**Background**

A rental firm sends inspection crews to tanks, boilers and shafts. It needs a caged indoor inspection drone that films and maps the inside, so that nobody has to climb in. Pilots change weekly, the units knock against steel every day, and repairs are made on site. The maker builds small series of unmanned aircraft. It neither stocks nor cuts carbon laminate, and the volume can carry hard tooling for one repeated piece at most.

**Goals**

- Enter nose first through a round side manhole of 406 mm, and descend level through a top manhole of 457 mm.
- Hover for ten minutes at no more than 690 W, from a 23.1 V pack that the firm's chargers accept.
- Carry 200 g of extra equipment under the belly.
- Film from straight up to straight down, and sweep between the two within 2.5 s.
- Light the scene with at least 8,000 lm in air of up to 40 °C.
- Meet a flat wall at 1.5 m/s with the front, rear or either side, and fly on.

**Constraints**

- 100 aircraft a year.
- 1,750 g ready to fly, without the extra equipment.
- It carries the firm's mapping lidar: 65 x 65 x 60 mm, 265 g, 12 V, four M3 threads on 48 x 36 mm, and an M12 socket on one side.
- The air is dry but full of rust and soot.
- The battery is changed without tools.
- A broken piece of the cage is changed on site with hand tools, without opening the electronics.
- The pilot's stop command works even when the onboard computer has crashed.

# The design

**What the manhole leaves for rotors**

1. **Loads.** The target mass with payload weighs 1.95 × 9.81 = 19 N. My sum of the pieces is nearer 2.04 kg, so I size knocks for that: ½ × 2.04 × 1.5² = 2.3 J.

2. **A fixed cage.** A ball that turns freely round the aircraft sheds knocks well. But four 127 mm propellers at 206 x 150 mm fill a circle of 382 mm. With 9.5 mm of tip gap it is 401, which leaves 2.5 mm a side for rings and gimbal. A cage fixed to the body can be wide and low instead.

3. **Cut corners.** A closed box, 354 x 308 mm between its plate lines, has a diagonal of 469 mm and fails the 457 mm manhole. I leave the four upright corners open. The side panels then end at y = ±114, and the diagonal over their outer faces is 2 × √(179² + 114²) = 424 mm before clamps.

**A guard that springs back**

4. **Flat trusses of G10.** A panel web of 3 x 3 mm has Z = 4.5 mm³ and bears 4.5 × 340 = 1,530 N mm. An aluminium web of equal weight is 2 mm thick, yields at 2 × 500 = 1,000 N mm and stays bent, which eats the tip gap. Printed nylon needs (18 / 1.7)^(1/3) = 2.2 times the thickness. Grown outward, those 3.6 mm a side no longer pass the manhole. Upright panels are 3 mm, roof and floor 2 mm, and motor trusses 4 mm. Spokes from the middle of a side panel would cross the blades' height 9.5 mm from the tips, and I expect the propellers would touch them from about 1 m/s. So they meet 16 mm below the blades, and the tips have 15 mm to the wall itself.

5. **Soft links.** Eight TPU links join the motor trusses to the cage posts. Their bowed walls give about 5 mm. I estimate 170 N and 0.6 J each, still to be tested.

6. **Tied clamps.** Roof and floor are eight small trusses, each held by four slotted nylon clamps with cable ties. Keys in the slots sit in notches of the plates. Ties and clamps are the cheap pieces meant to fail first, and side cutters and new ties are enough to change a clamp or a sloping truss.

**Lift and ten minutes of it**

7. **Motors under the arms.** The propellers hang below the motor trusses, so the lamps' heat sinks sit in the front rotors' intake. At 690 W about 600 W reaches the rotors. With 80% efficiency that is 120 W each, or 0.06 N m at 19,000 rpm. At the loaded 2.24 kg that I expect, it is 0.06 × 2.24 / 1.75 = 0.077 N m. The motors give 0.08 N m continuously and 0.18 at peak. At 28,000 rpm I expect about 37 N in all, 1.7 times the loaded weight of 22 N.

8. **Battery through the rear.** 690 W × 0.17 h = 117 Wh, so I take a 6.5 Ah pack: 23.1 × 6.5 = 150 Wh. It lies between the deck and a belly plate on six 50 mm standoffs, and slides out through a gate in the rear panel after a thumb presses a latch.

9. **Balance.** The lidar stands at the rear (265 g × 105 mm) against the camera bar at the front (about 180 g × 140 mm).

**A camera bar that meets the wall first**

10. **A drum on one axis.** The aircraft itself turns sideways, so the camera only has to tilt. Two cameras and a rangefinder sit in a drum of 45 mm. Up to 500 N may land at its servo end. Hung on the servo alone, with the same push at the drum's middle, 34.5 mm from the servo's collar, the 4.8 mm shaft would see 500 × 34.5 / 10.9 = 1,580 MPa. So the drum runs on a plain bush of 30 mm round the servo, and on a 10 x 15 x 4 ball bearing at the other end.

11. **Tilt torque.** Even 10 mm off balance, a 55 g drum needs 0.055 × 9.81 × 0.010 = 0.005 N m. The servo is rated for 0.06.

12. **Yoke on rubber.** Four dampers keep rotor vibration from the cameras. A hard knock pushes the yoke back against the housing.

13. **Fixed lights.** Each pod has three faces, aimed up, 30° up and 30° down. Twelve LEDs of 875 lm give 10,500 lm. The aluminium core leads 17 W to fins at about 2.1 K/W, a rise of 36 K, and a thermistor dims the pod above 70 °C.

**Wires and stopping**

14. **Stop path.** Radio and flight controller are wired directly, so a crashed computer cannot block the stop. Pulling the battery plug cuts every rail.

15. **Leads.** Battery leads are 10 AWG. Phase wires run under snap-on arm covers. The drum's wires pass through its hollow axle and twist along the tilt axis. The lidar cable is tied inside the cover, so a tug does not reach the power board.

**Making 100 a year**

- Cage plates, deck and motor trusses: routed and drilled from G10. Each is a flat outline, with round inside corners for the cutter. The belly plate is phenolic laminate.
- Covers, clamps, yoke, drum, tray and stands: sintered in PA12, with 0.3 mm of play at fits. Bearing, bush and axle seats are machined afterwards.
- Links: 800 a year, all alike, so they get the one mould, with 1° of draft and slides for the fork and the screw hole.
- Pod cores and computer heat sink: milled from 6061-T6 and anodised. The drum's axle is turned from acetal. Power, carrier and LED boards are etched FR4.
- Bought: motors, propellers, servo, battery, lidar, cameras, radio, controllers, fan, bearings, dampers and fasteners.

**Assembly and service**

1. Bolt the motor trusses to the deck and hang the motors.
2. Fit housing base, controllers, power board, computer and fan.
3. Build pods, drum and camera bar on the bench, then set the bar on its dampers.
4. Lay the harnesses; fit aerials, arm covers and radio.
5. Add belly plate and tray, close the housing, fit the lidar on its stand.
6. Check the motors' directions, then fit the propellers.
7. Bolt on links and upright panels. For each sloping truss set four clamps, slide it in and draw the ties.
8. Slide in the battery and plug it.

**Check against the brief**

- 406 mm, nose first: missed, as there is no safe way yet to guide it in. The fit is to be tested: 2 × √(177² + 93²) = 400 mm, and about 405 over the clamps and their ties. The clamps' play and the printing tolerance can use up the last millimetre, so crews should guide it through with the motors stopped. Fingers reach the propellers through the cage, so this needs a rod that holds the aircraft level by its rear panel, sets it down inside before the motors start and fetches it once they have stopped. Its length has to be worked out, and a grip under which the rear panel, its links and its ties bear 22 N × 155 mm = 3.4 N m. The model below has neither this rod nor the firmer links that side and rear walls ask for, and its release waits for both and for the other changes, tests and answers named below.
- 457 mm, level: met, at about 426 mm.
- 1,750 g: missed, at about 2,040 g. G10 as stiff as carbon is 1.36 times as thick and denser, which costs some 120 g. Plates bought ready cut in carbon would save that, if the radio still gets through. The other 170 g have no cheap cure: which equipment may the buyer give up, or will a heavier aircraft do, which draws more than 690 W and hovers for less than ten minutes?
- 690 W: missed. The rotors' share grows with mass to the 1.5, so I expect 600 × (2.04 / 1.75)^1.5 + 90 = 845 W. At 1,750 g it would be 600 + 90 = 690 W. That leaves nothing to spare and the 600 W are my guess, so a hover at that weight has to be measured.
- Ten minutes: missed. 845 W × 0.17 h = 144 Wh all but empties the pack. With a fifth of the charge kept for the way out, 120 Wh / 845 W gives 8.5 minutes, and about 7.5 with 200 g aboard. At 690 W those 120 Wh would last 10.4 minutes, which the same hover must confirm.
- The firm's chargers: not shown. The pack is a high-voltage 6S type with an XT90 socket, and the firm has yet to say whether its chargers have a setting and a lead for it.
- 200 g payload: not shown yet. Thrust is 1.7 times the weight, but at that peak the pack gives (600 × (28 / 19)³ + 90) / 23.1 = 87 A. Its plug is rated for 45 A, so the pack's maker must confirm such bursts, or plug and protection board must be stronger. The loaded hover takes 0.077 of the motors' continuous 0.08 N m, so their heat in air of 40 °C has to be tested. It has no mount of its own and must be tied to the belly plate's webs.
- Tilt: met. 90° each way, stops at 95°, and 2 s for the sweep at 90°/s.
- 8,000 lm at 40 °C: to be tested. (70 − 40) / 36 leaves 83%, or 8,700 lm, but only with the rotors turning. On the ground the lamps dim above 50 °C. Straight down is lit worst, 60° off the lowest face.
- Wall at 1.5 m/s, side: missed. The plates should spring back, but a side's two links take only 2 × 0.6 = 1.2 of the 2.3 J, and are used up at about 1.1 m/s. Beyond that the blade tips may reach the wall. How thick the links' walls must be has to be worked out: they must become firmer, until repeated tests at 1.5 m/s with the 200 g aboard, or 2.5 J, leave a gap and unbroken motor trusses, which then take harder knocks.
- Wall at 1.5 m/s, rear: missed at a corner. I expect propeller contact only near 1.9 m/s square on, but from about 1.1 m/s at a rear corner. The rear panel's two links also take only 1.2 of the 2.3 J, so the firmer links are needed here too, with the same tests square on and at the corners.
- Wall at 1.5 m/s, front: to be tested. The right pod's foot and the housing's front posts are at their limit there. Both must become thicker, and by how much has to be worked out for the 500 N before release.
- Lidar: met, on its own threads and 12 V.
- Dust: to be tested. Motors have only shielded bearings, and the fan grille is open at the top, so the aircraft is not for wet spaces. Soot conducts, so the boards need a protective coating, which isn't in the model yet.
- Battery without tools: met.
- Cage repair on site: met. Hex key, small spanner and side cutters do it from outside.
- Stop without the computer: met by the wiring.
- 100 a year with one hard tool: met.

design.py (build123d, millimetres) builds the pieces and their assembly, and ends with product, the parts list, where each made piece names the folder of its shop programs. Its other words: bodies: what moves as one, the first standing still; joins: how the copies of a body hold; joints: a tree, each at 0 in the pose drawn; after: joints that move first; loose: taken away before the rest moves; stops: copies that meet at the end of a range; order: each copy with the way it comes from, and how far; show: about six seconds of the product at work; comes_out: pulls right out; limbs: a latch, tab or flap that bends as part of its piece; yearly: how many are made in a year; spec: the ratings, loads, sizes and flows of such a product; turn: leaves its place by turning; drives: what moves each axis; tools: tool points with their payload; balances: it walks, flies, swims or balances; harnesses: wires and cables with their ends, holds and runs, cut to length. Part 1 of 4:

FILE: design.py
"""Caged indoor inspection drone: four rotors, a tilting camera drum between two light pods, a lidar at the rear.
x is the aircraft's left, -y its front; the origin lies under the middle of the rotors."""
import math

from build123d import *


SIDES = (1, -1)
CUT = Mode.SUBTRACT
UP, DOWN, LEFT, RIGHT, FRONT, REAR = (0, 0, 1), (0, 0, -1), (1, 0, 0), (-1, 0, 0), (0, -1, 0), (0, 1, 0)

# Holes and walls
M2_CLEAR, M25_CLEAR, M3_CLEAR = 2.4, 2.9, 3.4
TAPPING_CLEAR, TAPPING_PILOT, TAPPING_BOSS = 2.5, 1.75, 5.5
INSERT_L = 4
GLUE_GAP, PRINT_PLAY = 0.02, 0.3  # in a reamed seat for retaining compound; at a sintered face
WALL, THIN_WALL = 1.5, 1.2
CORNER_R = 1.2  # inside corners of routed plates
BOARD_T, BOARD_HOLE, SMALL_BOARD_HOLE = 1.6, 3.2, 2.7

# Cage
MID_Z = 98.4
SIDE_X, END_Y = 177, 154  # where roof and floor meet the side panels, and the cheeks and rear panel
PEAK = 136.5  # the four roof planes meet this far above the middle, the floor planes below it
SLOPE_X, SLOPE_Y = math.tan(math.radians(13)), math.tan(math.radians(15.5))
CAGE_T = 2  # roof and floor
PANEL_T = 3  # upright panels: glass-epoxy as stiff as 2 of carbon
PANEL_OUT = (PANEL_T - CAGE_T) / 2  # their middle planes lie so far outward, away from the propellers
PANEL_WEB, TRUSS_WEB = 3, 4
EDGE_GAP = 3.5  # from the line where two plates would meet to their edges
POST_X, POST_Y = 124, 110
RIDGE_CLAMP, RIDGE_NODE = 9.5, 8  # from the ridge
ROOF_X, ROOF_TIP = 101, (103, 66)
FLOOR_X, FLOOR_TIP = 87, (88, 73)
CORNER_OVER = 3  # roof and floor reach past the posts
SIDE_HUB_Z = 42  # the side panels' spokes meet below the blades, clear of their tips
CHEEK_POST, CHEEK_KNEE_Z, CHEEK_STAY_Z, CHEEK_FOOT_Z = 6, 143, 135, 76
GATE_X, GATE_TOP_X, GATE_TOP_Z = 66, 52, 114  # the battery's gate in the rear panel
CLAMP_W, CLAMP_LEG, CLAMP_T, CLAMP_R = 9, 8.1, 5.3, 10  # the round backs let the cage pass a 406 manhole nose first
KEY_D, KEY_NOTCH, KEY_AT, KEY_ASIDE = 3.2, 3.6, 2.8, 2.5  # a key in each slot of a clamp sits in a notch of the plate
HUB_HOLE = 2.5
TIE_W, TIE_T, TIE_HEAD, TIE_HOLE, TIE_AT = 2.5, 1, (5, 3.6, 4.7), 3, 9.25
TIE_LEG = 8.5  # longer than the clamp's legs, so that the tie draws the plates into their slots
LINK_L, LINK_W, LINK_SCREW_Z, LINK_EYE = 20, 8, 2.5, 8
LINK_TAIL, LINK_JAW, LINK_HOLE, LINK_DRAFT = 4.5, 3, 2.6, 1
LINK_WELL, LINK_WALL, LINK_BOW = (-12.5, -3), 3, 1
LINK_NUT_POCKET = (3, 5.2)  # long, wide: for an ISO 10511 M2.5 nut, 5 across its flats

# Chassis
DECK_Z = 84  # top face
DECK_T, TRUSS_T = 2, 4  # glass-epoxy as stiff as 1.5 and 3 of carbon
TRUSS_Z = DECK_Z + TRUSS_T
STANDOFF_L, STANDOFF_D = 50, 5  # the battery bay
BELLY_Z, BELLY_T = DECK_Z - DECK_T - STANDOFF_L, 2  # top face
ROTOR_X, ROTOR_Y = 103, 75
PAD_D, ARM_W, SPOKE_W, BRACE_W, TIE_BAR_W, TIP_R = 27, 10, 6.5, 6, 5, 4.5
ARM_ROOT, TIE_BAR_X = (38, 18.5), 108
ARM_ANGLE = math.degrees(math.atan2(ROTOR_Y - ARM_ROOT[1], ROTOR_X - ARM_ROOT[0]))
ARM_SLOT = (54, 22, 5)  # along the arm, long, wide: the phase wires pass down here
SPOKE_TIPS = [(SIDE_X - CAGE_T / 2 - LINK_L, POST_Y), (POST_X, END_Y - CAGE_T / 2 - LINK_L)]
BRACE_ENDS = [(35, -112), (30, 120)]
ROOT_BOLTS = [(50, -6), (50, 6)]
ROOT_STANDOFFS = [(35, -29), (35, 29)]
STANDOFFS = [(s * x, y) for s in SIDES for x, y in ROOT_STANDOFFS + [(9, -100)]]
HOOD_SCREW, HOOD_PILOT_Z = (41, 0), 8
RAIL_X, RAIL_SLOT_X, RAIL_SLOTS = 42, (30, 36), [(-93, -71), (-66, -42)]
BELLY_X, BELLY_SLOT_X, BELLY_SLOTS = 29.5, (21, 26), [(-80, -52), (-46, -34)]
FLOW_Y, FLOW_PITCH, FLOW_HATCH = -85, 26, (0, -89)

# Covers over the arms
ARM_COVER_L, ARM_COVER_H, ARM_COVER_TOP, ARM_BARB = 68, 14, 8, 0.6
ARM_KEY_AT, ARM_KEY_D, ARM_KEY_Y = 34, 2.6, ARM_W / 2 + 0.5  # keys in the skirts sit in notches of the arm
HOOD_H, HOOD_EAVES, HOOD_X = 16, 3.5, 56

# Housing; heights from the deck
HOUSE_X, HOUSE_BULGE, HOUSE_FRONT, HOUSE_REAR = 27, 31.5, -95, 32
TAIL_X, TAIL_REAR, TAIL_SILL = 20, 102, 5
HOUSE_H, HOUSE_SEAM = 33, 13
TAIL_SEAM, TAIL_EAR_T, TAIL_SCREWS = 58, 2, [(s * (TAIL_X + 3), 82) for s in SIDES]  # under the lidar
HOUSE_PLAN = [(-HOUSE_X, HOUSE_FRONT, 5), (HOUSE_X - 1, HOUSE_FRONT, 4), (HOUSE_BULGE, -88, 4), (HOUSE_BULGE, -23, 4), (HOUSE_X, -18, 2),
              (HOUSE_X, HOUSE_REAR, 4), (TAIL_X, HOUSE_REAR, 1), (TAIL_X, TAIL_REAR, 3), (-TAIL_X, TAIL_REAR, 3), (-TAIL_X, HOUSE_REAR, 1),
              (-HOUSE_X, HOUSE_REAR, 4)]
HOUSE_SCREWS = [(s * 21.5, y) for s in SIDES for y in (-88.5, 26)]
HOUSE_POST = 7
COOLER = (5, -50)
COOLER_POSTS = [(COOLER[0] + a * 18, COOLER[1] + b * 23) for b in SIDES for a in SIDES]
GRILLE_PITCH, GRILLE_SLOT, GRILLE_COLUMNS, GRILLE_ROWS, GRILLE_ROW = 3.2, 1.8, 14, 9, 6.2
CAMERA_DOOR_Y, SERVO_DOOR_X, RADIO_DOOR_Y = -80, 13, 52
LIDAR_PORT, LIDAR_PORT_D, GROMMET_D, GROMMET_LIP = (-5, 36), 16, 20, 1.2
LIDAR_CABLE_D, LIDAR_CABLE_DIP, LIDAR_TIE_AT = 6, 32, 13
SERVICE_PORT, SERVICE_RIM, SERVICE_FLOOR = (-21.5, -60.5), (25, 9, 2), 0.5
USB_SHELL, USB_BOARD_X, USB_BOARD_Y, USB_OUTLET = (3.2, 8.9, 6.5), (-3.5, 3.5), (-20.5, 13), (2, -16.5, 1.5)  # USB Type-C receptacle
USB_HOLES = [(0, s * 9.5) for s in SIDES]
USB_SCREWS, USB_Z = [(SERVICE_PORT[0] + x, SERVICE_PORT[1] + y) for x, y in USB_HOLES], HOUSE_H + SERVICE_FLOOR - USB_SHELL[2]

# Inside the housing
CARRIER_Z, CARRIER_X, CARRIER_Y = 3, (-24.5, 28.5), (-84.5, -23)
MODULE, MODULE_PAD_T = (40, 36, 2.3), 1  # the sink squeezes the pad by 0.3
SINK_SPACER = 3
SINK, SINK_BASE, SINK_GAP, SINK_PITCH = (43, 53, 9), 1.6, 2.5, (3.7, 7)
SINK_Z = DECK_Z + CARRIER_Z + BOARD_T + SINK_SPACER
FAN_S, FAN_T, FAN_PITCH, FAN_BORE, FAN_HUB, FAN_BLADES = 40, 10, 32, 37.4, 21, 7
FAN_Z = SINK_Z + SINK[2]
FAN_SCREWS = [(s * FAN_PITCH / 2, s * FAN_PITCH / 2) for s in SIDES]
SINK_LONG_GAPS, SINK_CROSS_GAPS = [k * SINK_PITCH[0] for k in range(-3, 4)], [(k + 0.5) * SINK_PITCH[1] for k in range(-2, 2)]
SINK_SIDE_GAPS = [s * k * SINK_PITCH[0] for s in SIDES for k in (4, 5)]  # between the outer cross gaps
SINK_NOTCH = (12, 11, 20)  # from x, from y, to y: the two corners without a fan screw
SINK_THREADS = [(x - COOLER[0], y - COOLER[1]) for x, y in COOLER_POSTS] + FAN_SCREWS
STACK_PITCH, STACK_Z = 30.5, 3.5  # the 30.5 x 30.5 controller pattern
STACK_DAMPER_D, STACK_DAMPER_H, STACK_DAMPER_STUD = 6, 8, 6
ESC_S, FC_S = 40, 37
THROTTLE_Y = -14.5  # mouths of the JST SH sockets
FC_SOCKETS, FC_SOCKET_H = {"control": (-13, 0, 3), "autopilot": (13, -6, 5), "flow": (13, 5.5, 4)}, 4  # JST GH: x, y, pins
STACK = [(a * STACK_PITCH / 2, b * STACK_PITCH / 2) for a in SIDES for b in SIDES]
ESC_Z = DECK_Z + STACK_Z
FC_Z = ESC_Z + BOARD_T + STACK_DAMPER_H
POWER_Z, POWER_X, POWER_Y = 5.5, (-17.5, 17.5), (30, 99)
POWER_SCREWS = [(s * 14, y) for s in SIDES for y in (33.5, 95.5)]
POWER_WIRE_HOLE, POWER_WIRE_X, POWER_WIRE_Y = 3.4, 4, (94.5, 34.5)  # from the battery, to the speed controller
POWER_WIRES = [(s * POWER_WIRE_X, y) for s in SIDES for y in POWER_WIRE_Y]

# Battery and tray; the pack brings the centre of mass within 5 of the rotors' middle
BATTERY, BATTERY_FRONT, BATTERY_SOCKET_Z = (54, 165, 45), -74, 20
BATTERY_REAR = BATTERY_FRONT + BATTERY[1]
BATTERY_HANDLE, BATTERY_HANDLE_Z = (36, 26, 4), 37
TRAY_KEY_X, TRAY_KEY = 22, (3, 100, 3)  # a rib off the middle; the pack's groove is open at its nose only
TRAY_LIP, TRAY_RAMP = 3.8, (12, 2.5)
XT90, XT90_PITCH, XT90_PIN, XT90_SHROUD = (21, 20, 10), 11, (4.5, 10), 1
TRAY_SCREWS = [(s * (BATTERY[0] / 2 + 4.5), y) for s in SIDES for y in (-20, 38)]
LATCH_X, LATCH_ROOT, LATCH_W, LATCH_T, LATCH_HOOK, LATCH_STOP, LATCH_SWING = -18, 59, 16, 3, 3, 3, 7
LATCH_PAD = (-43, 13)  # the thumb's pad reaches out beside the pack's way

# Radio box; heights from the motor truss
RADIO_X, RADIO_Y, RADIO_SHELF_Z = (-50, -27.5), (-31, 45), 18
RADIO, RADIO_AT = (16, 44, 11), (-38, 2)
RADIO_LEG, RADIO_LUGS = (-31.5, 39), (-25, 38)

# Aerials
FORK_AT, FORK_H, FORK_LEG = (34.5, 41), 27, (5, 6)  # along the rear spokes
FORK_BAR = (14, 17)
AERIAL, AERIAL_LEAN, AERIAL_ROOT, AERIAL_BACKING = (20, 72, 0.8), 40, (16, 2), (52, 1)

# Lidar, Mid-360 pattern: 65 x 65 x 60, four M3 on 48 x 36, M12 socket
LIDAR_S, LIDAR_H, LIDAR_BODY_H, LIDAR_RING_D, LIDAR_RING_Z, LIDAR_DOME_R, LIDAR_SOCKET_Z = 65, 60, 28, 51, (33, 39.5), 22, 14.5
LIDAR_HOLES = [(a * 24, b * 18) for a in SIDES for b in SIDES]
LIDAR_THREAD_DEPTH = 5
LIDAR_AT, LIDAR_LEAN = (0, 96, 120.5), 27
LIDAR_PLUG_L, LIDAR_SOCKET_L, LIDAR_NUT_L = 32, 9, 6.5
STAND_T, STAND_SIDE = 3.5, 3
STAND_FEET = [(s * x, y) for s in SIDES for x, y in ((33, 68), (28.5, 110))]

# Motors (2306) and propellers
MOTOR_D, MOTOR_H, MOTOR_BASE, MOTOR_BASE_H, MOTOR_STATOR, MOTOR_STACK = 29, 18.3, 24.9, 3.5, 23, 6
MOTOR_SHAFT, MOTOR_STUD, MOTOR_SEAT, MOTOR_CROSS, MOTOR_RELIEF, MOTOR_TAIL = 5, 14, 11, 16, 7, 18
MOTOR_WASHER = (3.2, 6, 1)  # bore, across, thick: under each head, it keeps the screw's tip off the windings
PROP_D, PROP_PITCH, PROP_HUB, PROP_HUB_H = 127, 100, 13, 7
PROP_CHORDS = [(5, 7), (14, 11), (28, 16), (44, 15), (57, 10.5), (PROP_D / 2 - 0.1, 4)]  # radius, chord
ROTORS = {"front left": (1, -1, -1, 38), "front right": (-1, -1, 1, 18), "rear right": (-1, 1, -1, 50), "rear left": (1, 1, 1, 45)}  # side, end, hand, blade angle

# Camera bar; along the tilt axis
TILT_Y, TILT_Z = -144.5, 110.5
DRUM_R, DRUM_FLAT, WAIST_R, WAIST_FLAT = 22.5, 18.5, 20, 15.5
DRUM_X, WAIST_X = (-53, 31.5), (-7.5, 26.5)
DRUM_GAP, DRUM_FLOAT = 0.6, 0.1  # at each end: to the fixed parts, and to the thrust faces
DRUM_SCREWS = [(x, s * 16.5) for x in (-45, -13) for s in SIDES]
CAMERAS = [(-38.5, DRUM_FLAT), (8, WAIST_FLAT)]  # place, face
RANGER_X, RANGER_WINDOW = -20, (10, 12)
WINDOW_D, WINDOW_T, BEZEL_D, BEZEL_H = 13, 0.7, 16, 0.5
CAMERA_DEPTH, RANGER_DEPTH, SENSOR_PITCH, SENSOR_BOARD_T = 14, 7.5, 21, 1.2
BEARING_BORE, BEARING_D, BEARING_W = 10, 15, 4  # 6700
STUB_SEAT, STUB_BORE, STUB_FLANGE, STUB_PLAY = 11, 7.5, (22, 1.5), 0.04
STUB_SCREW_R, STUB_SCREW_ANGLES = 8.25, (-90, -135)
UPRIGHT_T, UPRIGHT_D = 5, 23
UPRIGHT_X = DRUM_X[0] - DRUM_GAP - UPRIGHT_T
TILT_RANGE, TILT_STOP, LUG_R, LUG_ARC, LUG_H = 90, 95, (8.2, 11), 40, 2.3  # a lug on the drum runs in a rebate of the upright
BUSH_BORE, BUSH_D, BUSH_L, BUSH_FLANGE = 30, 32, 4, (37, 1)  # plain bush at the servo's end
BUSH_SEAT, JOURNAL_D, THRUST_LAND = BUSH_D - 0.05, BUSH_BORE - 0.08, 0.3
DISC_X, DISC_T, SLEEVE_END, SLEEVE_LEAN = DRUM_X[1] + DRUM_GAP, 4, 59, 20
SERVO_L, SERVO_W, SERVO_UP, SERVO_DOWN, SERVO_EAR_T = (-14, 6), 12, 6.8, 15.9, 2.5  # from the output and the ears' seat
SERVO_HOLES, SERVO_EAR_W, SERVO_COLLAR, SERVO_SPLINE = (-17.7, 9.7), 7, (11.6, 4), (4.8, 3)
HORN, HORN_BOSS = (18, 7.2, 3.7), (7, 10.6)
SERVO_X = DISC_X + SERVO_EAR_T
LAND_X, BUSH_FLOOR_X = DISC_X - THRUST_LAND, SERVO_X - SERVO_UP - 0.4
BUSH_X = LAND_X - DRUM_FLOAT  # its flange's face
DAMPER_D, DAMPER_H, DAMPER_STUD, DAMPER_THREAD = 10, 8, 8, 3.5
DAMPERS = [(43.5, -146), (21, -104), (-21, -104), (-48, -117)]  # the right pair
YOKE_Z, YOKE_T = DECK_Z + DAMPER_H, 5
FOOT_Z, FOOT_T = YOKE_Z + YOKE_T, 5
RIB_Y, RIB_H = (-115, -112.5), 10
SPAR_Y, SPAR_END, SPAR_WELL = -122, 28, 6.5  # behind the drum the rib widens into a spar, with a well for a damper's screw
RIB_TIE_X, YOKE_TIE, DRUM_TIE, TIE_SLOT = 33, (-53, -110), (-6, 2.5), (3, 2)  # bridges for cable ties
SLEEVE_SCREWS = [(40, -123), (49, -123)]
HEEL_PLAY = 0.1  # from the sleeve's foot to the yoke's rib, less than its screws have in their holes

# Light pods
POD_AT, POD_TOE = (79.5, -142, 100), 9
POD_L, POD_APOTHEM, POD_BACK, POD_FACES = 27, 12.5, 7.2, (90, 30, -30)  # the faces' angles above straight ahead
POD_FLANGE_R, POD_FLANGE_T, POD_FLANGE_TOP, POD_FLANGE_BACK, POD_BROW = 20, 3, 15, 10.5, 5
POD_SCREWS = [(-10.3, 0), (-2, -9.2)]
POD_BORE, POD_BORE_Y, POD_WIRE_HOLE = 13.5, -1.2, 6
POD_SINK, POD_SINK_AT, POD_SINK_BASE, POD_FIN_T, POD_FINS = (21, 20, 25), (2.5, -18.5), 2, 0.5, 10  # outward and down from the pod's middle
POD_SENSOR, POD_SENSOR_AT, POD_SENSOR_HOLE = (2.4, 3), (7, 4), 2.5
POD_FOOT_W, POD_FOOT_H = 8, 10
POD_FOOT_X = POD_L / 2 + POD_FLANGE_T - POD_FOOT_W / 2
POD_FOOT_SCREWS, POD_HEEL = (19, 32), 36
LED_BOARD, LED_PITCH, LED = (26.6, 14, 1), 10, (5, 0.9)


# ---------------------------------------------------------------- sketches and features

def rounded(points, r=0):
    """A polygon with round corners; a point's third number is a radius of its own."""
    with BuildSketch() as sketch:
        Polygon(*anticlockwise([p[:2] for p in points]), align=None)
        for x, y, *own in points:
            if radius := own[0] if own else r:
                fillet(sketch.vertices().sort_by_distance((x, y, 0))[0], radius)
    return sketch.sketch


def pairs(points):
    return zip(points, points[1:] + points[:1])


def anticlockwise(points):
    return points if sum(a[0] * b[1] - b[0] * a[1] for a, b in pairs(points)) > 0 else points[::-1]


def both_sides(points):
    """A half outline and its mirror image across x = 0."""
    return points + [(-x, *rest) for x, *rest in points[::-1] if x]


def web_frame(corners, inset, r=CORNER_R, gussets=()):
    """The convex cell between web centre lines, set in by inset, with a gusset left at each tie hole in a corner."""
    cell = [Vector(p) for p in anticlockwise(corners)]
    middle = sum(cell, Vector()) / len(cell)
    limits = [(a, Vector(a.Y - b.Y, b.X - a.X).normalized(), inset) for a, b in pairs(cell)]
    for hole in map(Vector, gussets):
        corner = min(cell, key=lambda p: (p - hole).length)
        if (corner - hole).length < 1.5 * TIE_AT:
            limits.append((hole, (middle - corner).normalized(), TIE_HOLE + 0.2))
    for point, inward, margin in limits:
        kept = []
        for a, b in pairs(cell):
            da, db = ((p - point).dot(inward) - margin - r for p in (a, b))
            kept += [a] * (da > -1e-6) + ([a + (b - a) * (da / (da - db))] if da * db < -1e-9 else [])
        cell = kept
    with BuildSketch() as sketch:
        Polygon(*[(p.X, p.Y) for p in cell], align=None)
        offset(amount=r)
    return sketch.sketch


def rim(corners, web):
    """The outline round a convex ring of webs."""
    return web_frame(corners, -web / 2, web / 2)


def bar(a, b, width, mode=Mode.ADD):
    """A round-ended bar from a to b, in the open sketch."""
    with Locations(((a[0] + b[0]) / 2, (a[1] + b[1]) / 2)):
        SlotCenterToCenter(math.dist(a, b), width, rotation=math.degrees(math.atan2(b[1] - a[1], b[0] - a[0])), mode=mode)


def discs(places, d, mode=Mode.ADD):
    with Locations(*places):
        Circle(d / 2, mode=mode)


def opening(xs, ys, r=2):
    with Locations((sum(xs) / 2, sum(ys) / 2)):
        RectangleRounded(abs(xs[1] - xs[0]), abs(ys[1] - ys[0]), r, mode=CUT)


def kinks(sketch):
    """The corners that aren't round yet."""
    sharp = [a @ 1 for wire in sketch.wires() for a, b in pairs(list(wire.order_edges())) if (a % 1).get_angle(b % 0) > 3]
    return [sketch.vertices().sort_by_distance(p)[0] for p in sharp]


def block(xs, ys, zs, mode=Mode.ADD):
    with Locations((sum(xs) / 2, sum(ys) / 2, sum(zs) / 2)):
        Box(*(abs(b - a) for a, b in (xs, ys, zs)), mode=mode)


def prism(sketch, axis, span, mode=Mode.ADD):
    """A sketch in (y, z), (x, z) or (x, y), extruded over a span of the third axis."""
    plane, way = {"x": (Plane.YZ, LEFT), "y": (Plane.XZ, REAR), "z": (Plane.XY, UP)}[axis]
    extrude(sketch.moved(Location(Vector(way) * min(span)) * plane.location), abs(span[1] - span[0]), dir=way, mode=mode)


def pins(places, d, axis, span, mode=Mode.ADD):
    """Round bosses or holes along an axis."""
    with BuildSketch() as sketch:
        discs(places, d)
    prism(sketch.sketch, axis, span, mode)


def grown(sketch, amount):
    with BuildSketch() as result:
        add(sketch)
        offset(amount=amount)
    return result.sketch


def obround(a, b, width):
    with BuildSketch() as sketch:
        bar(a, b, width)
    return sketch.sketch


def sector(radii, middle, arc):
    """A part of a ring about the origin."""
    inner, outer = ([step((0, 0), middle + k * arc / 2, r) for k in (-1, 0, 1)] for r in radii)
    with BuildSketch() as sketch:
        with BuildLine():
            ThreePointArc(*inner)
            Line(inner[2], outer[2])
            ThreePointArc(*outer[::-1])
            Line(outer[0], inner[0])
        make_face()
    return sketch.sketch


def step(point, angle, length):
    return point[0] + length * math.cos(math.radians(angle)), point[1] + length * math.sin(math.radians(angle))


def facing(point, way):
    """The place of a screw or nut whose z points that way."""
    return Plane(point, z_dir=way).location


def spot(place, *point):
    return tuple((place * Location(point)).position)


def heading(place, *way):
    return tuple(Vector(spot(place, *way)) - place.position)


# ---------------------------------------------------------------- cage

def rise(x, y):
    """Height of the roof above the cage's middle, and depth of the floor below it."""
    return PEAK - SLOPE_X * abs(x) - SLOPE_Y * abs(y)


def roof_plane(side, end, level):
    along = Vector(0, end, -level * SLOPE_Y)
    return Plane((side * SIDE_X, 0, MID_Z + level * rise(SIDE_X, 0)), along, along.cross(Vector(-side, 0, level * SLOPE_X)))


def in_roof(x, y):
    p = roof_plane(1, 1, 1).to_local_coords(Vector(x, y, MID_Z + rise(x, y)))
    return p.X, p.Y


def side_node(y, level):
    return y, level * (rise(SIDE_X, y) - (EDGE_GAP + PANEL_WEB / 2) * math.hypot(1, SLOPE_Y))


def end_node(x, level, web=PANEL_WEB):
    return x, level * (rise(x, END_Y) - (EDGE_GAP + web / 2) * math.hypot(1, SLOPE_X))


def panel_tie(at, height, slope, level, inward=TIE_AT, uphill=0):
    """A tie hole of an upright panel, square to the sloping edge from its clamp."""
    drop, climb = inward / math.hypot(1, slope), uphill / math.hypot(1, slope)
    return at - math.copysign(1, at) * (drop * slope + climb), level * (height - drop + climb * slope)


def panel_notch(at, height, slope, level):
    """For a clamp's key, which lies toward the middle of the plate's edge."""
    return panel_tie(at, height, slope, level, KEY_AT, KEY_ASIDE if abs(at) in (POST_X, POST_Y) else -KEY_ASIDE)


ROOF_STRETCH = math.hypot(1, SLOPE_X, SLOPE_Y)
LINK_Z = DECK_Z + TRUSS_T / 2
EYE_Z = LINK_Z + LINK_SCREW_Z - MID_Z
SIDE_FOLD = 90 + math.degrees(math.asin(SLOPE_X / ROOF_STRETCH))  # between a side panel and the roof
END_FOLD = 90 + math.degrees(math.asin(SLOPE_Y / ROOF_STRETCH))


def make_side_panel():
    ring = [side_node(y * level, level) for level in SIDES for y in (POST_Y, 0, -POST_Y)]
    clamps = [(s * y, rise(SIDE_X, y), SLOPE_Y, level) for s in SIDES for level in SIDES for y in (RIDGE_CLAMP, POST_Y)]
    ties = [panel_tie(*at) for at in clamps]
    eyes = [(s * POST_Y, EYE_Z) for s in SIDES]
    with BuildPart() as panel:
        with BuildSketch() as plan:
            add(rim(ring, PANEL_WEB))
            for a, b in pairs(ring):
                add(web_frame([(0, SIDE_HUB_Z - MID_Z), a, b], PANEL_WEB / 2, 2, ties), mode=CUT)
            discs(eyes, LINK_EYE)
            fillet([v for v in plan.vertices() if 1 < abs(v.Y - EYE_Z) < LINK_EYE and abs(v.X) > POST_Y - LINK_EYE], 2)
            discs(ties, TIE_HOLE, CUT)
            discs([panel_notch(*at) for at in clamps], KEY_NOTCH, CUT)
            discs(eyes, M25_CLEAR, CUT)
        extrude(amount=PANEL_T / 2, both=True)
    return panel.part


def make_rear_panel():
    top, shoulder, hip, bottom = end_node(0, 1), end_node(POST_X, 1), end_node(POST_X, -1), end_node(0, -1)
    lintel, sill = (GATE_TOP_X, GATE_TOP_Z - MID_Z), end_node(GATE_X, -1)
    jamb = (GATE_X, lintel[1] + (hip[1] - lintel[1]) * (GATE_X - GATE_TOP_X) / (POST_X - GATE_TOP_X))
    cells = [[top, shoulder, lintel, (0, lintel[1])], [shoulder, hip, lintel], [jamb, hip, sill]]
    clamps = [(s * x, rise(x, END_Y), SLOPE_X, level) for s in SIDES for level in SIDES for x in (RIDGE_CLAMP, POST_X)]
    ties = [panel_tie(*at) for at in clamps]
    eyes = [(s * POST_X, EYE_Z) for s in SIDES]
    with BuildPart() as panel:
        with BuildSketch() as plan:
            add(rim(both_sides([top, shoulder, hip, bottom]), PANEL_WEB))
            for cell in [[(s * x, z) for x, z in cell] for cell in cells for s in SIDES] + [both_sides([lintel, jamb, sill, bottom])]:
                add(web_frame(cell, PANEL_WEB / 2, gussets=ties), mode=CUT)
            discs(eyes, LINK_EYE)
            fillet([v for v in plan.vertices() if 1 < abs(v.Y - EYE_Z) < LINK_EYE and abs(v.X) > POST_X - LINK_EYE], 2)
            discs(ties, TIE_HOLE, CUT)
            discs([panel_notch(*at) for at in clamps], KEY_NOTCH, CUT)
            discs(eyes, M25_CLEAR, CUT)
        extrude(amount=PANEL_T / 2, both=True)
    return panel.part


def make_cheek():
    """A post with a braced head and a square braced foot."""
    half = TRUSS_WEB / 2
    inner, outer = POST_X - CHEEK_POST / 2 + 1, POST_X + CHEEK_POST / 2 + 1
    post, head, foot = inner + half, ROOF_X - 2.5, FLOOR_X - 2.5
    knee, stay, ankle = CHEEK_KNEE_Z - MID_Z, CHEEK_STAY_Z - MID_Z, CHEEK_FOOT_Z - MID_Z
    toe = ankle - SLOPE_X * (post - foot)
    clamps = [(x, rise(x, END_Y), SLOPE_X, level) for level, near in ((1, ROOF_X), (-1, FLOOR_X)) for x in (near + 1, POST_X)]
    ties = [panel_tie(*at) for at in clamps]
    with BuildPart() as cheek:
        with BuildSketch():
            add(rounded([end_node(outer, 1, 0), end_node(head - half, 1, 0), (head - half, knee - half), (inner, stay - half),
                         (inner, EYE_Z + 9, 4), (inner - 2, EYE_Z + 4, 4), (inner - 2, ankle + half - 1), (foot - half, toe + half),
                         end_node(foot - half, -1, 0), end_node(outer, -1, 0), (outer, EYE_Z - 9, 4), (outer + 2, EYE_Z - 4, 4),
                         (outer + 2, EYE_Z + 4, 4), (outer, EYE_Z + 9, 4)], CORNER_R))
            heel = end_node(post, -1, TRUSS_WEB)
            for cell in ([end_node(post, 1, 12), end_node(head, 1, 12), (head, knee), (post, stay)],
                         [(foot, toe), (post, ankle), heel], [(foot, toe), heel, end_node(foot, -1, TRUSS_WEB)]):
                add(web_frame(cell, half, gussets=ties), mode=CUT)
            discs(ties, TIE_HOLE, CUT)
            discs([panel_notch(*at) for at in clamps], KEY_NOTCH, CUT)
            discs([(POST_X, EYE_Z)], M25_CLEAR, CUT)
        extrude(amount=PANEL_T / 2, both=True)
    return cheek.part


def sloping_truss(inner_x, inner_clamp, web, tip=None):
    """A quarter of the roof or floor: it spans from a side panel to a cheek (with a tip) or to the rear panel."""
    edge_x = SIDE_X - (EDGE_GAP + web / 2) * math.hypot(1, SLOPE_Y) / ROOF_STRETCH
    edge_y = END_Y - (EDGE_GAP + web / 2) * math.hypot(1, SLOPE_X) / ROOF_STRETCH
    ridge = [in_roof(edge_x - 5, RIDGE_NODE), in_roof(edge_x, RIDGE_NODE)]
    side, end = in_roof(edge_x, POST_Y + CORNER_OVER), in_roof(POST_X + CORNER_OVER, edge_y)
    inner = [in_roof(inner_x, edge_y)] + ([] if tip else [in_roof(inner_x, edge_y - 5)])
    hub = in_roof(*tip) if tip else tuple((a + b) / 2 for a, b in zip(ridge[0], inner[-1]))
    cells = [[hub, *ridge, side]] + ([[hub, side, end, *inner]] if tip else [[hub, side, end], [hub, end, *inner]])
    inward = math.degrees(math.atan2(inner[0][1] - end[1], inner[0][0] - end[0])) + 90
    clamps = [(in_roof(SIDE_X, RIDGE_CLAMP), 90, -1), (in_roof(SIDE_X, POST_Y), 90, 1), (in_roof(POST_X, END_Y), inward, -1), (in_roof(inner_clamp, END_Y), inward, 1)]
    ties = [step(at, way, TIE_AT) for at, way, _ in clamps]
    eye = tuple(Vector(hub) + ((Vector(side) + Vector(end)) / 2 - Vector(hub)).normalized() * 1.5)[:2]
    with BuildPart() as truss:
        with BuildSketch():
            add(rim([*ridge, side, end, *inner] + ([hub] if tip else []), web))
            for cell in cells:
                add(web_frame(cell, web / 2, 2, ties + [eye]), mode=CUT)
            discs(ties, TIE_HOLE, CUT)
            discs([eye], HUB_HOLE, CUT)
            discs([step(step(at, way, KEY_AT), way + 90 * hand, KEY_ASIDE) for at, way, hand in clamps], KEY_NOTCH, CUT)
        extrude(amount=CAGE_T / 2, both=True)
    return truss.part


def make_roof_truss():
    return sloping_truss(ROOF_X, ROOF_X + 1, TRUSS_WEB, ROOF_TIP)


def make_floor_truss():
    return sloping_truss(FLOOR_X, FLOOR_X + 1, TRUSS_WEB, FLOOR_TIP)


def make_rear_truss():
    return sloping_truss(RIDGE_NODE, RIDGE_CLAMP, PANEL_WEB)


def clamp_section(fold, length):
    """Across the cage's edge, which lies at the origin; +y points into the cage, and the thicker leg, at +x, takes the upright panel."""
    half, leg, thicker = CLAMP_T / 2, 90 - fold / 2, PANEL_T - CAGE_T
    panel_end, truss_end = step((0, 0), leg, length), step((0, 0), leg + fold, length)
    back = step((0, -half / math.sin(math.radians(fold / 2))), -leg, thicker / math.sin(math.radians(fold)))
    return rounded([(*back, CLAMP_R), step(panel_end, leg - 90, half + thicker), step(panel_end, leg + 90, half),
                    step(truss_end, leg + fold - 90, half), step(truss_end, leg + fold + 90, half)], 1)


def clamp(fold):
    slots = [(Rot(0, 0, 90 - fold / 2) * Pos(0, -PANEL_OUT), PANEL_T), (Rot(0, 0, 90 + fold / 2), CAGE_T)]
    with BuildPart() as part:
        with BuildSketch():
            add(clamp_section(fold, CLAMP_LEG))
            for slot, plate in slots:
                with Locations(slot * Pos(EDGE_GAP + CLAMP_LEG / 2, 0)):
                    Rectangle(CLAMP_LEG, plate + PRINT_PLAY, mode=CUT)
                with Locations(slot * Pos(CLAMP_LEG, 0)):
                    RegularPolygon(plate / 2 + 0.5, 4, mode=CUT)  # lead-in
        extrude(amount=CLAMP_W / 2, both=True)
        for slot, plate in slots:
            with Locations(slot * Pos(KEY_AT, 0, KEY_ASIDE) * Rot(90, 0, 0)):
                Cylinder(KEY_D / 2, plate + 2 * PRINT_PLAY)
    return part.part


def tie(fold):
    """A cable tie, drawn tight round a clamp and through both plates."""
    section = clamp_section(fold, TIE_LEG)
    with BuildPart() as part:
        prism(grown(section, TIE_T), "z", (-TIE_W / 2, TIE_W / 2))
        with Locations((0, section.bounding_box().max.Y + TIE_HEAD[1] / 2)):
            Box(*TIE_HEAD)
        fillet(part.faces().sort_by(Axis.Y)[-1].edges(), 0.8)
        prism(section, "z", (-TIE_W, TIE_W), CUT)
    return part.part


def make_side_clamp():
    return clamp(SIDE_FOLD)


def make_end_clamp():
    return clamp(END_FOLD)


def mirrored_clamp(fold):
    with BuildPart() as part:
        mirror(clamp(fold), Plane.XY)
    return part.part


def make_mirrored_side_clamp():
    return mirrored_clamp(SIDE_FOLD)


def make_mirrored_end_clamp():
    return mirrored_clamp(END_FOLD)


def link_plan(ends, half):
    """Straight from end to end, but bowed out along the well."""
    flank = [(x, half + LINK_BOW * (x == sum(LINK_WELL) / 2), 0.6 * (x in ends)) for x in sorted({*ends, *LINK_WELL, sum(LINK_WELL) / 2})]
    return rounded(flank + [(x, -y, r) for x, y, r in flank[::-1]])


def link_well():
    """It follows the bowed walls, and widens into a pocket that holds the nut by its flats."""
    (back, seat), (long, wide), half = LINK_WELL, LINK_NUT_POCKET, LINK_W / 2 - LINK_WALL
    flank = [(back, half, 0.6), (sum(LINK_WELL) / 2, half + LINK_BOW, 0), (seat - long, wide / 2, 0), (seat, wide / 2, 0.6)]
    return rounded(flank + [(x, -y, r) for x, y, r in flank[::-1]])


def link_fork(beyond=1):
    """The slot for the truss's tip, seen from the side."""
    back, throat, half = -LINK_L - LINK_TAIL, -LINK_L + TIP_R + 0.5, TRUSS_T / 2
    upper = [(back - beyond, half + 0.5), (back, half + 0.5), (back + 1, half), (throat, half, 0.5)]
    return rounded(upper + [(x, -z, *r) for x, z, *r in upper[::-1]])


def make_cage_link():
    """Its fork is bolted through a tip of the motor truss, and its end, at x = 0, to a post of the cage.
    The well holds the post screw's nut; its bowed walls give under a knock."""
    back, jaw = -LINK_L - LINK_TAIL, TRUSS_T / 2 + LINK_JAW
    with BuildPart() as link:
        for way in (UP, DOWN):
            extrude(link_plan((back, 0), LINK_W / 2), 10, dir=way, taper=LINK_DRAFT)
            extrude(link_well(), 10, dir=way, taper=-LINK_DRAFT, mode=CUT)
        prism(rounded([(back - 1, -jaw), (-16.5, -jaw, 1), (-13, -7, 1), (-11, -5.5, 1), (1, -5.5), (1, 9), (-4, 9, 1), (-16.5, jaw, 1), (back - 1, jaw)]), "y", (-LINK_W, LINK_W), Mode.INTERSECT)
        prism(link_fork(), "y", (-LINK_W, LINK_W), CUT)
        pins([(-LINK_L, 0)], LINK_HOLE, "z", (-jaw, jaw), CUT)
        pins([(0, LINK_SCREW_Z)], LINK_HOLE, "x", (LINK_WELL[1], 0), CUT)
    return link.part


# ---------------------------------------------------------------- chassis

def on_arm(length, side=1, end=1):
    x, y = step(ARM_ROOT, ARM_ANGLE, length)
    return side * x, end * y


SPOKE_ANGLES = [math.degrees(math.atan2(y - ROTOR_Y, x - ROTOR_X)) for x, y in SPOKE_TIPS]
FORK_FEET = [step((ROTOR_X, ROTOR_Y), angle, at) for angle, at in zip(SPOKE_ANGLES, FORK_AT)]
FORK_SPAN = math.dist(*FORK_FEET)
MOTOR_HOLES = [step((0, 0), 90 * k, MOTOR_CROSS / 2) for k in range(4)]


def make_motor_truss():
    """The left one; turned over, it is the right one."""
    with BuildPart() as truss:
        with BuildSketch() as plan:
            root = [(HOUSE_X + 0.3, 17), (HOUSE_BULGE + 0.3, 22), (HOUSE_BULGE + 0.3, 33), (39.5, 33), (43, 21), (HOOD_X, 11)]
            add(rounded(root + [(x, -y) for x, y in root[::-1]], 2))
            bar((TIE_BAR_X, -ROTOR_Y), (TIE_BAR_X, ROTOR_Y), TIE_BAR_W)
            for end, brace in zip((-1, 1), BRACE_ENDS):
                pad, tips = (ROTOR_X, end * ROTOR_Y), [(x, end * y) for x, y in SPOKE_TIPS]
                bar(on_arm(0, 1, end), pad, ARM_W)
                bar(pad, brace, BRACE_W)
                add(rim([pad, *tips], SPOKE_W))
                discs([pad], PAD_D)
                discs([brace, *tips], 2 * TIP_R)
            fillet(kinks(plan), CORNER_R)
            for end in SIDES:
                pad, tips = (ROTOR_X, end * ROTOR_Y), [(x, end * y) for x, y in SPOKE_TIPS]
                near = [step(pad, end * angle, PAD_D / 2 - 2) for angle in SPOKE_ANGLES]
                add(web_frame([near[0], *tips, near[1]], SPOKE_W / 2, 3), mode=CUT)
                discs([(pad[0] + x, pad[1] + y) for x, y in MOTOR_HOLES], M3_CLEAR, CUT)
                discs([pad], MOTOR_RELIEF - 1, CUT)
                discs(tips, M25_CLEAR, CUT)
                discs([step(on_arm(ARM_KEY_AT, 1, end), end * ARM_ANGLE + s * 90, ARM_KEY_Y) for s in SIDES], ARM_KEY_D, CUT)
                at, long, wide = ARM_SLOT
                bar(on_arm(at - (long - wide) / 2, 1, end), on_arm(at + (long - wide) / 2, 1, end), wide, CUT)
            opening((30.5, 37), (-11, 11))  # lightening
            discs(BRACE_ENDS + ROOT_BOLTS + ROOT_STANDOFFS, M3_CLEAR, CUT)
            discs([HOOD_SCREW, *FORK_FEET], TAPPING_CLEAR, CUT)
        extrude(amount=TRUSS_T / 2, both=True)
    return truss.part


def make_deck():
    flank = [(RAIL_X, -98), (RAIL_X, -30), (HOOD_X, -11), (HOOD_X, 11), (39.5, 33), (38, 74), (35, 82), (35, 125), (19, 125), (19, TAIL_REAR + 1)]
    nose = [(-55, -109), (-55, -123), (30, -123), (37.5, -130), (37.5, -152), (50, -152), (50, -112)]
    with BuildPart() as deck:
        with BuildSketch():
            add(rounded(both_sides(flank) + nose, 4))
            for s in SIDES:
                for span in RAIL_SLOTS:
                    opening([s * x for x in RAIL_SLOT_X], span)
                discs([(s * x, y) for x, y in BRACE_ENDS + ROOT_BOLTS], M3_CLEAR, CUT)
                discs([(s * HOOD_SCREW[0], HOOD_SCREW[1])], TAPPING_CLEAR, CUT)
            for x, ys in ((15, (-118, -106)), (23, (-94, -78)), (23, (-68, -32)), (20, (-10, 10)), (18, (37, 62)), (18, (68, 98))):  # lightening
                opening((-x, x), ys, 4)
            discs(STANDOFFS + DAMPERS + COOLER_POSTS + STACK + STAND_FEET, M3_CLEAR, CUT)
            discs([RADIO_LEG], TAPPING_CLEAR, CUT)
        extrude(amount=-DECK_T)
    return deck.part


def make_belly_plate():
    with BuildPart() as plate:
        with BuildSketch():
            add(rounded(both_sides([(15, -105), (BELLY_X, -86), (BELLY_X, -37), (39.5, -33), (39.5, 37), (26, 52)]), 4))
            for s in SIDES:
                for span in BELLY_SLOTS:
                    opening([s * x for x in BELLY_SLOT_X], span)
            for xs, ys in (((-17, 17), (-72, -33)), ((-24, 24), (-25, 6)), ((-23, 23), (13, 45)), ((-9.5, 9.5), (FLOW_Y - 5, FLOW_Y + 5))):
                opening(xs, ys, 4)
            discs(STANDOFFS, M3_CLEAR, CUT)
            discs(TRAY_SCREWS + [(s * FLOW_PITCH / 2, FLOW_Y) for s in SIDES], TAPPING_CLEAR, CUT)
        extrude(amount=-BELLY_T)
    return plate.part


def make_battery_tray():
    """A channel with a front stop, a key and a latch tongue in its floor. Ramps lead the pack over the latch and down under two lips"""
    inside, roof = BATTERY[0] / 2 + PRINT_PLAY, THIN_WALL + BATTERY[2] + PRINT_PLAY
    outside, top, front = inside + THIN_WALL, roof + WALL, BATTERY_FRONT - 2
    mouth, hook, under = BATTERY_REAR - 8, BATTERY_REAR + PRINT_PLAY, THIN_WALL - LATCH_T
    ramp, flare = mouth - TRAY_RAMP[0], roof + TRAY_RAMP[1]
    tongue, end, pad = (LATCH_X - LATCH_W / 2, LATCH_X + LATCH_W / 2), hook + LATCH_PAD[1], THIN_WALL - 0.4
    posts = [front + 4, *sorted({y for _, y in TRAY_SCREWS}), mouth - 4]
    with BuildPart() as tray:
        prism(rounded([(front, 0), (mouth, 0), (mouth, flare + 0.8), (ramp, top), (front, top)]), "x", (-outside, outside))
        prism(rounded([(BATTERY_FRONT, THIN_WALL), (mouth, THIN_WALL), (mouth, flare), (ramp, roof), (BATTERY_FRONT, roof)]), "x", (-inside, inside), CUT)
        block((TRAY_LIP - inside, inside - TRAY_LIP), (BATTERY_FRONT, ramp - 4), (roof, top), CUT)  # a strap ties the walls together at the front of the ramps
        block((TRAY_LIP - inside, inside - TRAY_LIP), (ramp + 4, mouth), (roof, flare + 1), CUT)
        for a, b in zip(posts, posts[1:]):
            prism(rounded([(a + 5, 6), (b - 5, 6), (b - 5, roof - 3), (a + 5, roof - 3)], 5), "x", (-outside, outside), CUT)
        prism(rounded(both_sides([(inside - 5, 6), (inside - 5, roof - 3)]), 4), "y", (front, BATTERY_FRONT), CUT)
        prism(rounded(both_sides([(inside - 8, BATTERY_FRONT + 5), (inside - 8, LATCH_ROOT - 12)]), 4), "z", (0, THIN_WALL), CUT)
        block((TRAY_KEY_X - TRAY_KEY[0] / 2, TRAY_KEY_X + TRAY_KEY[0] / 2), (BATTERY_FRONT + TRAY_KEY[1] - 25, BATTERY_FRONT + TRAY_KEY[1]), (0, THIN_WALL + TRAY_KEY[2]))
        for x, y in TRAY_SCREWS:
            block((math.copysign(inside, x), x), (y - TAPPING_BOSS / 2, y + TAPPING_BOSS / 2), (0, 8))
        pins(TRAY_SCREWS, TAPPING_BOSS, "z", (0, 8))
        pins(TRAY_SCREWS, TAPPING_PILOT, "z", (0, 8), CUT)
        block((-outside, -inside), (posts[-2], mouth), (0, 13))
        block((-outside, tongue[1] + 1), (LATCH_ROOT, mouth), (0, THIN_WALL + LATCH_HOOK + 1), CUT)
        block((-outside, outside), (LATCH_ROOT - 6, LATCH_ROOT), (under - 2, 0))  # the beam that the tongue grows from
        prism(rounded([(LATCH_ROOT, under), (end, under), (end, pad), (hook, THIN_WALL), (LATCH_ROOT, THIN_WALL)]), "x", tongue)
        prism(rounded([(hook, 0), (hook + 9, 0), (hook + 1, THIN_WALL + LATCH_HOOK), (hook, THIN_WALL + LATCH_HOOK)]), "x", (tongue[0], LATCH_X + 3))
        prism(rounded([(tongue[0], hook), (LATCH_PAD[0], hook, 3), (LATCH_PAD[0], end, 3), (tongue[0], end)]), "z", (under, pad))
        stop = under - LATCH_STOP  # a rib reaches under the tongue and keeps a thumb from overbending it
        prism(rounded([(outside, 0), (outside, -2), (tongue[1] + 1, stop - 3.5), (LATCH_X, stop - 2), (LATCH_X, stop), (tongue[1] + 1, stop), (tongue[1] + 1, 0)]), "y", (mouth - 4, mouth))
    return tray.part

def make_arm_cover():
    """A fairing over the phase wires; its skirts snap under the arm. x runs along the arm, z = 0 is the arm's top."""
    inside, skirt, catch = (ARM_W + PRINT_PLAY) / 2, -TRUSS_T - 2, -TRUSS_T - PRINT_PLAY
    outside = inside + THIN_WALL
    side_view = [(0, skirt), (ARM_COVER_L, skirt), (ARM_COVER_L, 5.5), (ARM_COVER_L - 5, 6), (ARM_COVER_L - 14, ARM_COVER_H), (0, ARM_COVER_H)]
    with BuildPart() as room:
        prism(rounded(both_sides([(inside, skirt), (inside, 0), (inside - 0.7, 0), (inside - 0.7, 4), (ARM_COVER_TOP / 2 - 1, ARM_COVER_H - THIN_WALL)])), "x", (0, ARM_COVER_L))
        prism(rounded([(0, skirt), (ARM_COVER_L, skirt), (ARM_COVER_L, 4.3), (ARM_COVER_L - 5.5, 4.8), (ARM_COVER_L - 15.8, ARM_COVER_H), (0, ARM_COVER_H)]), "y", (-outside, outside), Mode.INTERSECT)
        pins([(ARM_KEY_AT, s * ARM_KEY_Y) for s in SIDES], ARM_KEY_D - PRINT_PLAY, "z", (skirt, 0), CUT)
    with BuildPart() as cover:
        prism(rounded(both_sides([(outside, skirt), (outside, 1), (ARM_COVER_TOP / 2, ARM_COVER_H, 1)])), "x", (0, ARM_COVER_L))
        prism(rounded(side_view), "y", (-outside, outside), Mode.INTERSECT)
        add(room.part, mode=CUT)
        block((0, 15), (-outside, outside), (skirt, 0), CUT)  # over the truss's root and the deck
        for s in SIDES:
            barb = rounded([(s * inside, skirt), (s * (ARM_W / 2 - ARM_BARB), catch - 0.3), (s * (ARM_W / 2 - ARM_BARB), catch), (s * inside, catch)])
            for start in (17, 54):
                prism(barb, "x", (start, start + 10))
    return cover.part


def make_wire_hood():
    """Closes the fork between two arm covers; z = 0 is the top of the motor truss."""
    door = [step(on_arm(-0.3), ARM_ANGLE + s * 90, ARM_W / 2 + THIN_WALL) for s in SIDES]
    half = [(HOUSE_X - 5, door[0][1]), *door, (HOOD_X, 10.5)]
    plan = rounded(half + [(x, -y) for x, y in half[::-1]])
    front_view = rounded([(HOUSE_X - 5, -5), (HOOD_X, -5), (HOOD_X, HOOD_EAVES, 2), (HOUSE_X + 10, HOOD_H, 4), (HOUSE_X - 5, HOOD_H)])
    with BuildPart() as room:
        prism(grown(plan, -THIN_WALL), "z", (0, HOOD_H))
        prism(grown(front_view, -THIN_WALL), "y", (-30, 30), Mode.INTERSECT)
    with BuildPart() as hood:
        prism(plan, "z", (0, HOOD_H))
        prism(front_view, "y", (-30, 30), Mode.INTERSECT)
        add(room.part, mode=CUT)
        block((0, HOUSE_X + 0.3), (-30, 30), (0, HOOD_H), CUT)
        block((0, HOUSE_BULGE + 0.3), (-30, -17), (0, HOOD_H), CUT)
        for end in SIDES:
            prism(obround(on_arm(-2, 1, end), on_arm(2, 1, end), 7.6), "z", (0, 11), CUT)
        pins([HOOD_SCREW], TAPPING_BOSS, "z", (0, HOOD_H))
        prism(front_view, "y", (-30, 30), Mode.INTERSECT)
        pins([HOOD_SCREW], TAPPING_PILOT, "z", (0, HOOD_PILOT_Z), CUT)
    return hood.part


def make_radio_base():
    """The right hood, with the radio's shelf on its back."""
    under = RADIO_SHELF_Z - WALL
    with BuildPart() as base:
        add(make_wire_hood().mirror(Plane.YZ))
        block(RADIO_X, RADIO_Y, (under, RADIO_SHELF_Z))
        for y in (-8, 8):
            prism(rounded([(RADIO_X[1], under), (RADIO_X[1], HOOD_H - 0.6), (-36.5, HOOD_H - 0.8), (-48, 8.2), (-48, under)]), "y", (y - 1, y + 1))
        pins([RADIO_LEG], 6, "z", (-TRUSS_T, under))
        pins([RADIO_LEG], TAPPING_PILOT, "z", (-TRUSS_T, HOOD_PILOT_Z), CUT)
        lug = RADIO_X[0] + THIN_WALL
        for y in RADIO_LUGS:
            block((lug, lug + 6), (y - 2.75, y + 2.75), (RADIO_SHELF_Z, RADIO_SHELF_Z + 6))
        pins([(y, RADIO_SHELF_Z + 3.2) for y in RADIO_LUGS], TAPPING_PILOT, "x", (lug, lug + 6), CUT)
    return base.part


def make_radio_cover():
    """z = 0 is the shelf."""
    front, rear = RADIO_Y
    side_view = rounded([(front, -3), (front, 13, 0.5), (front + 2, 13), (front + 3, 16.5, 0.5), (front + 5, 16.5), (front + 5, 19, 0.5), (13, 19, 0.5), (13, 17), (18, 17), (18, 19.5, 0.5),
                         (rear, 19.5, 1), (rear, -3)])
    room = rounded([(front + THIN_WALL, 0), (front + THIN_WALL, 11.5), (front + 3.2, 11.5), (front + 6.5, 15.5), (front + 6.5, 17.8), (11.8, 17.8), (11.8, 15.8), (19.2, 15.8),
                    (19.2, 18.3), (rear - THIN_WALL, 18.3), (rear - THIN_WALL, 0)])
    with BuildPart() as cover:
        prism(side_view, "x", RADIO_X)
        block(RADIO_X, RADIO_Y, (-3, 0), CUT)
        prism(room, "x", (RADIO_X[0] + THIN_WALL, RADIO_X[1] - THIN_WALL), CUT)
        block((RADIO_X[0], RADIO_X[0] + 5.7), (11.8, rear), (12.8, 17))  # the rear hump is narrower
        block((RADIO_X[0], RADIO_X[0] + 5.7), (18.5, rear - 0.5), (17, 19))
        block((RADIO_X[0], RADIO_X[0] + 4.5), (13, rear), (14, 20), CUT)
        block((RADIO_X[0] + 6, RADIO_X[1] - 2), (rear - 2, rear), (0, 15.5), CUT)  # the leads' door
        pins([(y, 3.2) for y in RADIO_LUGS], TAPPING_CLEAR, "x", (RADIO_X[0], RADIO_X[0] + 2), CUT)
        for k in range(6):  # vents
            block((RADIO_X[0], RADIO_X[0] + 2), (-17 + 4.5 * k, -15 + 4.5 * k), (4, 13), CUT)
    return cover.part


AERIAL_SEAT = Pos(0, 3, FORK_H) * Rot(90 + AERIAL_LEAN, 0, 0)  # y runs up the paddle, z points inward and down


def make_aerial_fork():
    """Stands on two spokes; +y points away from the motor."""
    half, wide, deep = FORK_SPAN / 2, *FORK_LEG
    with BuildPart() as fork:
        for s in SIDES:
            block((s * half - wide / 2, s * half + wide / 2), (-deep / 2, deep / 2), (0, 8))
            block((s * half - 1.2, s * half + 1.2), (-deep / 2, deep / 2), (8, FORK_H + 8))
        block((-half, half), (-1.5, 1.5), FORK_BAR)
        with Locations(AERIAL_SEAT):
            block((-half, half), (-2, AERIAL_ROOT[0]), (0, AERIAL_ROOT[1]))
            for s in SIDES:  # the paddle's stops; its lead passes between them
                block((s * 2, s * half), (-2, 0), (-AERIAL[2] - 0.6, 0))
        tongue = rounded([(AERIAL_ROOT[0], 0), (AERIAL_BACKING[0], 0), AERIAL_BACKING, AERIAL_ROOT])  # the paddle is glued to it
        extrude(tongue.moved(AERIAL_SEAT * Plane.YZ.location), AERIAL[0] / 2, both=True)
        pins([(s * half, 0) for s in SIDES], TAPPING_PILOT, "z", (0, 7.2), CUT)
    return fork.part


LIDAR_PLACE = Pos(LIDAR_AT) * Rot(-LIDAR_LEAN, 0, 0)


def make_lidar_stand():
    """z = 0 is the deck."""
    seat, half = Pos(0, 0, -DECK_Z) * LIDAR_PLACE, LIDAR_S / 2
    high, low = spot(seat, 0, -half + 1, -1)[1:], spot(seat, 0, half - 4, -1)[1:]
    with BuildPart() as stand:
        with BuildSketch(Plane(seat)):
            with Locations((0, -1.5)):
                RectangleRounded(LIDAR_S, LIDAR_S - 4, 2)
            RectangleRounded(36, 44, 6, mode=CUT)
            discs(LIDAR_HOLES, M3_CLEAR, CUT)
        extrude(amount=-STAND_T)
        frame = [(high[0] + 1, 6), (low[0] - 1, 9), low, (high[0] + 1, high[1] - 1)]
        for s in SIDES:
            span = (s * half, s * (half - STAND_SIDE))
            prism(rounded(frame), "x", span)
            prism(web_frame(frame, 7, 1.5), "x", span, CUT)
            prism(rounded([(s * half, 6), (s * (half - 4.5), 6), (s * (half - 4.5), high[1] - 9, 8), (0, high[1] - 6), (0, high[1] - 2.5), (s * half, high[1] - 2.5)]), "y", (high[0] + 1, high[0] + 3.5))
        for x, y in STAND_FEET:
            block((x - 4, x + 4), (y - 4, y + 4), (0, 9))
        pins(STAND_FEET, 4, "z", (0, INSERT_L + 2), CUT)
    return stand.part


# ---------------------------------------------------------------- housing

def housing_posts(span):
    pins(HOUSE_SCREWS, HOUSE_POST, "z", span)
    for x, y in HOUSE_SCREWS:
        block((x - 1.5, x + 1.5), (y, HOUSE_FRONT + 1 if y < 0 else HOUSE_REAR - 1), span)


def tail_ears(span, hole):
    pins(TAIL_SCREWS, TAPPING_BOSS, "z", span)
    for x, y in TAIL_SCREWS:
        block((math.copysign(TAIL_X, x), x), (y - TAPPING_BOSS / 2, y + TAPPING_BOSS / 2), span)
    pins(TAIL_SCREWS, hole, "z", span, CUT)


def make_housing_base():
    """z = 0 is the deck; the floor shuts its windows under the boards."""
    plan = rounded(HOUSE_PLAN)
    with BuildPart() as base:
        prism(plan, "z", (0, HOUSE_SEAM))
        prism(grown(plan, -WALL), "z", (1, HOUSE_SEAM), CUT)
        housing_posts((0, HOUSE_SEAM))
        pins(HOUSE_SCREWS, 3.5, "z", (HOUSE_SEAM - INSERT_L - 2, HOUSE_SEAM), CUT)
        for places, height in ((COOLER_POSTS, CARRIER_Z), (STACK, STACK_Z)):
            pins(places, 7, "z", (0, height))
            pins(places, M3_CLEAR, "z", (0, height), CUT)
        pins(POWER_SCREWS, TAPPING_BOSS, "z", (0, POWER_Z))
        pins(POWER_SCREWS, TAPPING_PILOT, "z", (0, POWER_Z), CUT)
        tail_ears((0, HOUSE_SEAM), TAPPING_PILOT)
        for s in SIDES:
            block((s * (HOUSE_X - 2), s * HOUSE_X), (-16, 16), (3, HOUSE_SEAM), CUT)  # phase wires and cooling air
        block((-10, 10), (TAIL_REAR - 2, TAIL_REAR), (TAIL_SILL, HOUSE_SEAM), CUT)  # the battery lead leaves over a tongue, to which it is tied
        prism(rounded(both_sides([(4.5, TAIL_REAR - 1), (4.5, TAIL_REAR + 5), (6, TAIL_REAR + 5), (6, TAIL_REAR + 7)])), "z", (TAIL_SILL - 2, TAIL_SILL))
        block((FLOW_HATCH[0] - 6, FLOW_HATCH[0] + 6), (FLOW_HATCH[1] - 3.5, FLOW_HATCH[1] + 3.5), (0, 1), CUT)
    return base.part


LIDAR_ENTRY = Pos(*LIDAR_PORT, HOUSE_H - WALL / 2) * Rot(-LIDAR_CABLE_DIP, 0, 0)  # from the deck; y runs in along the cable
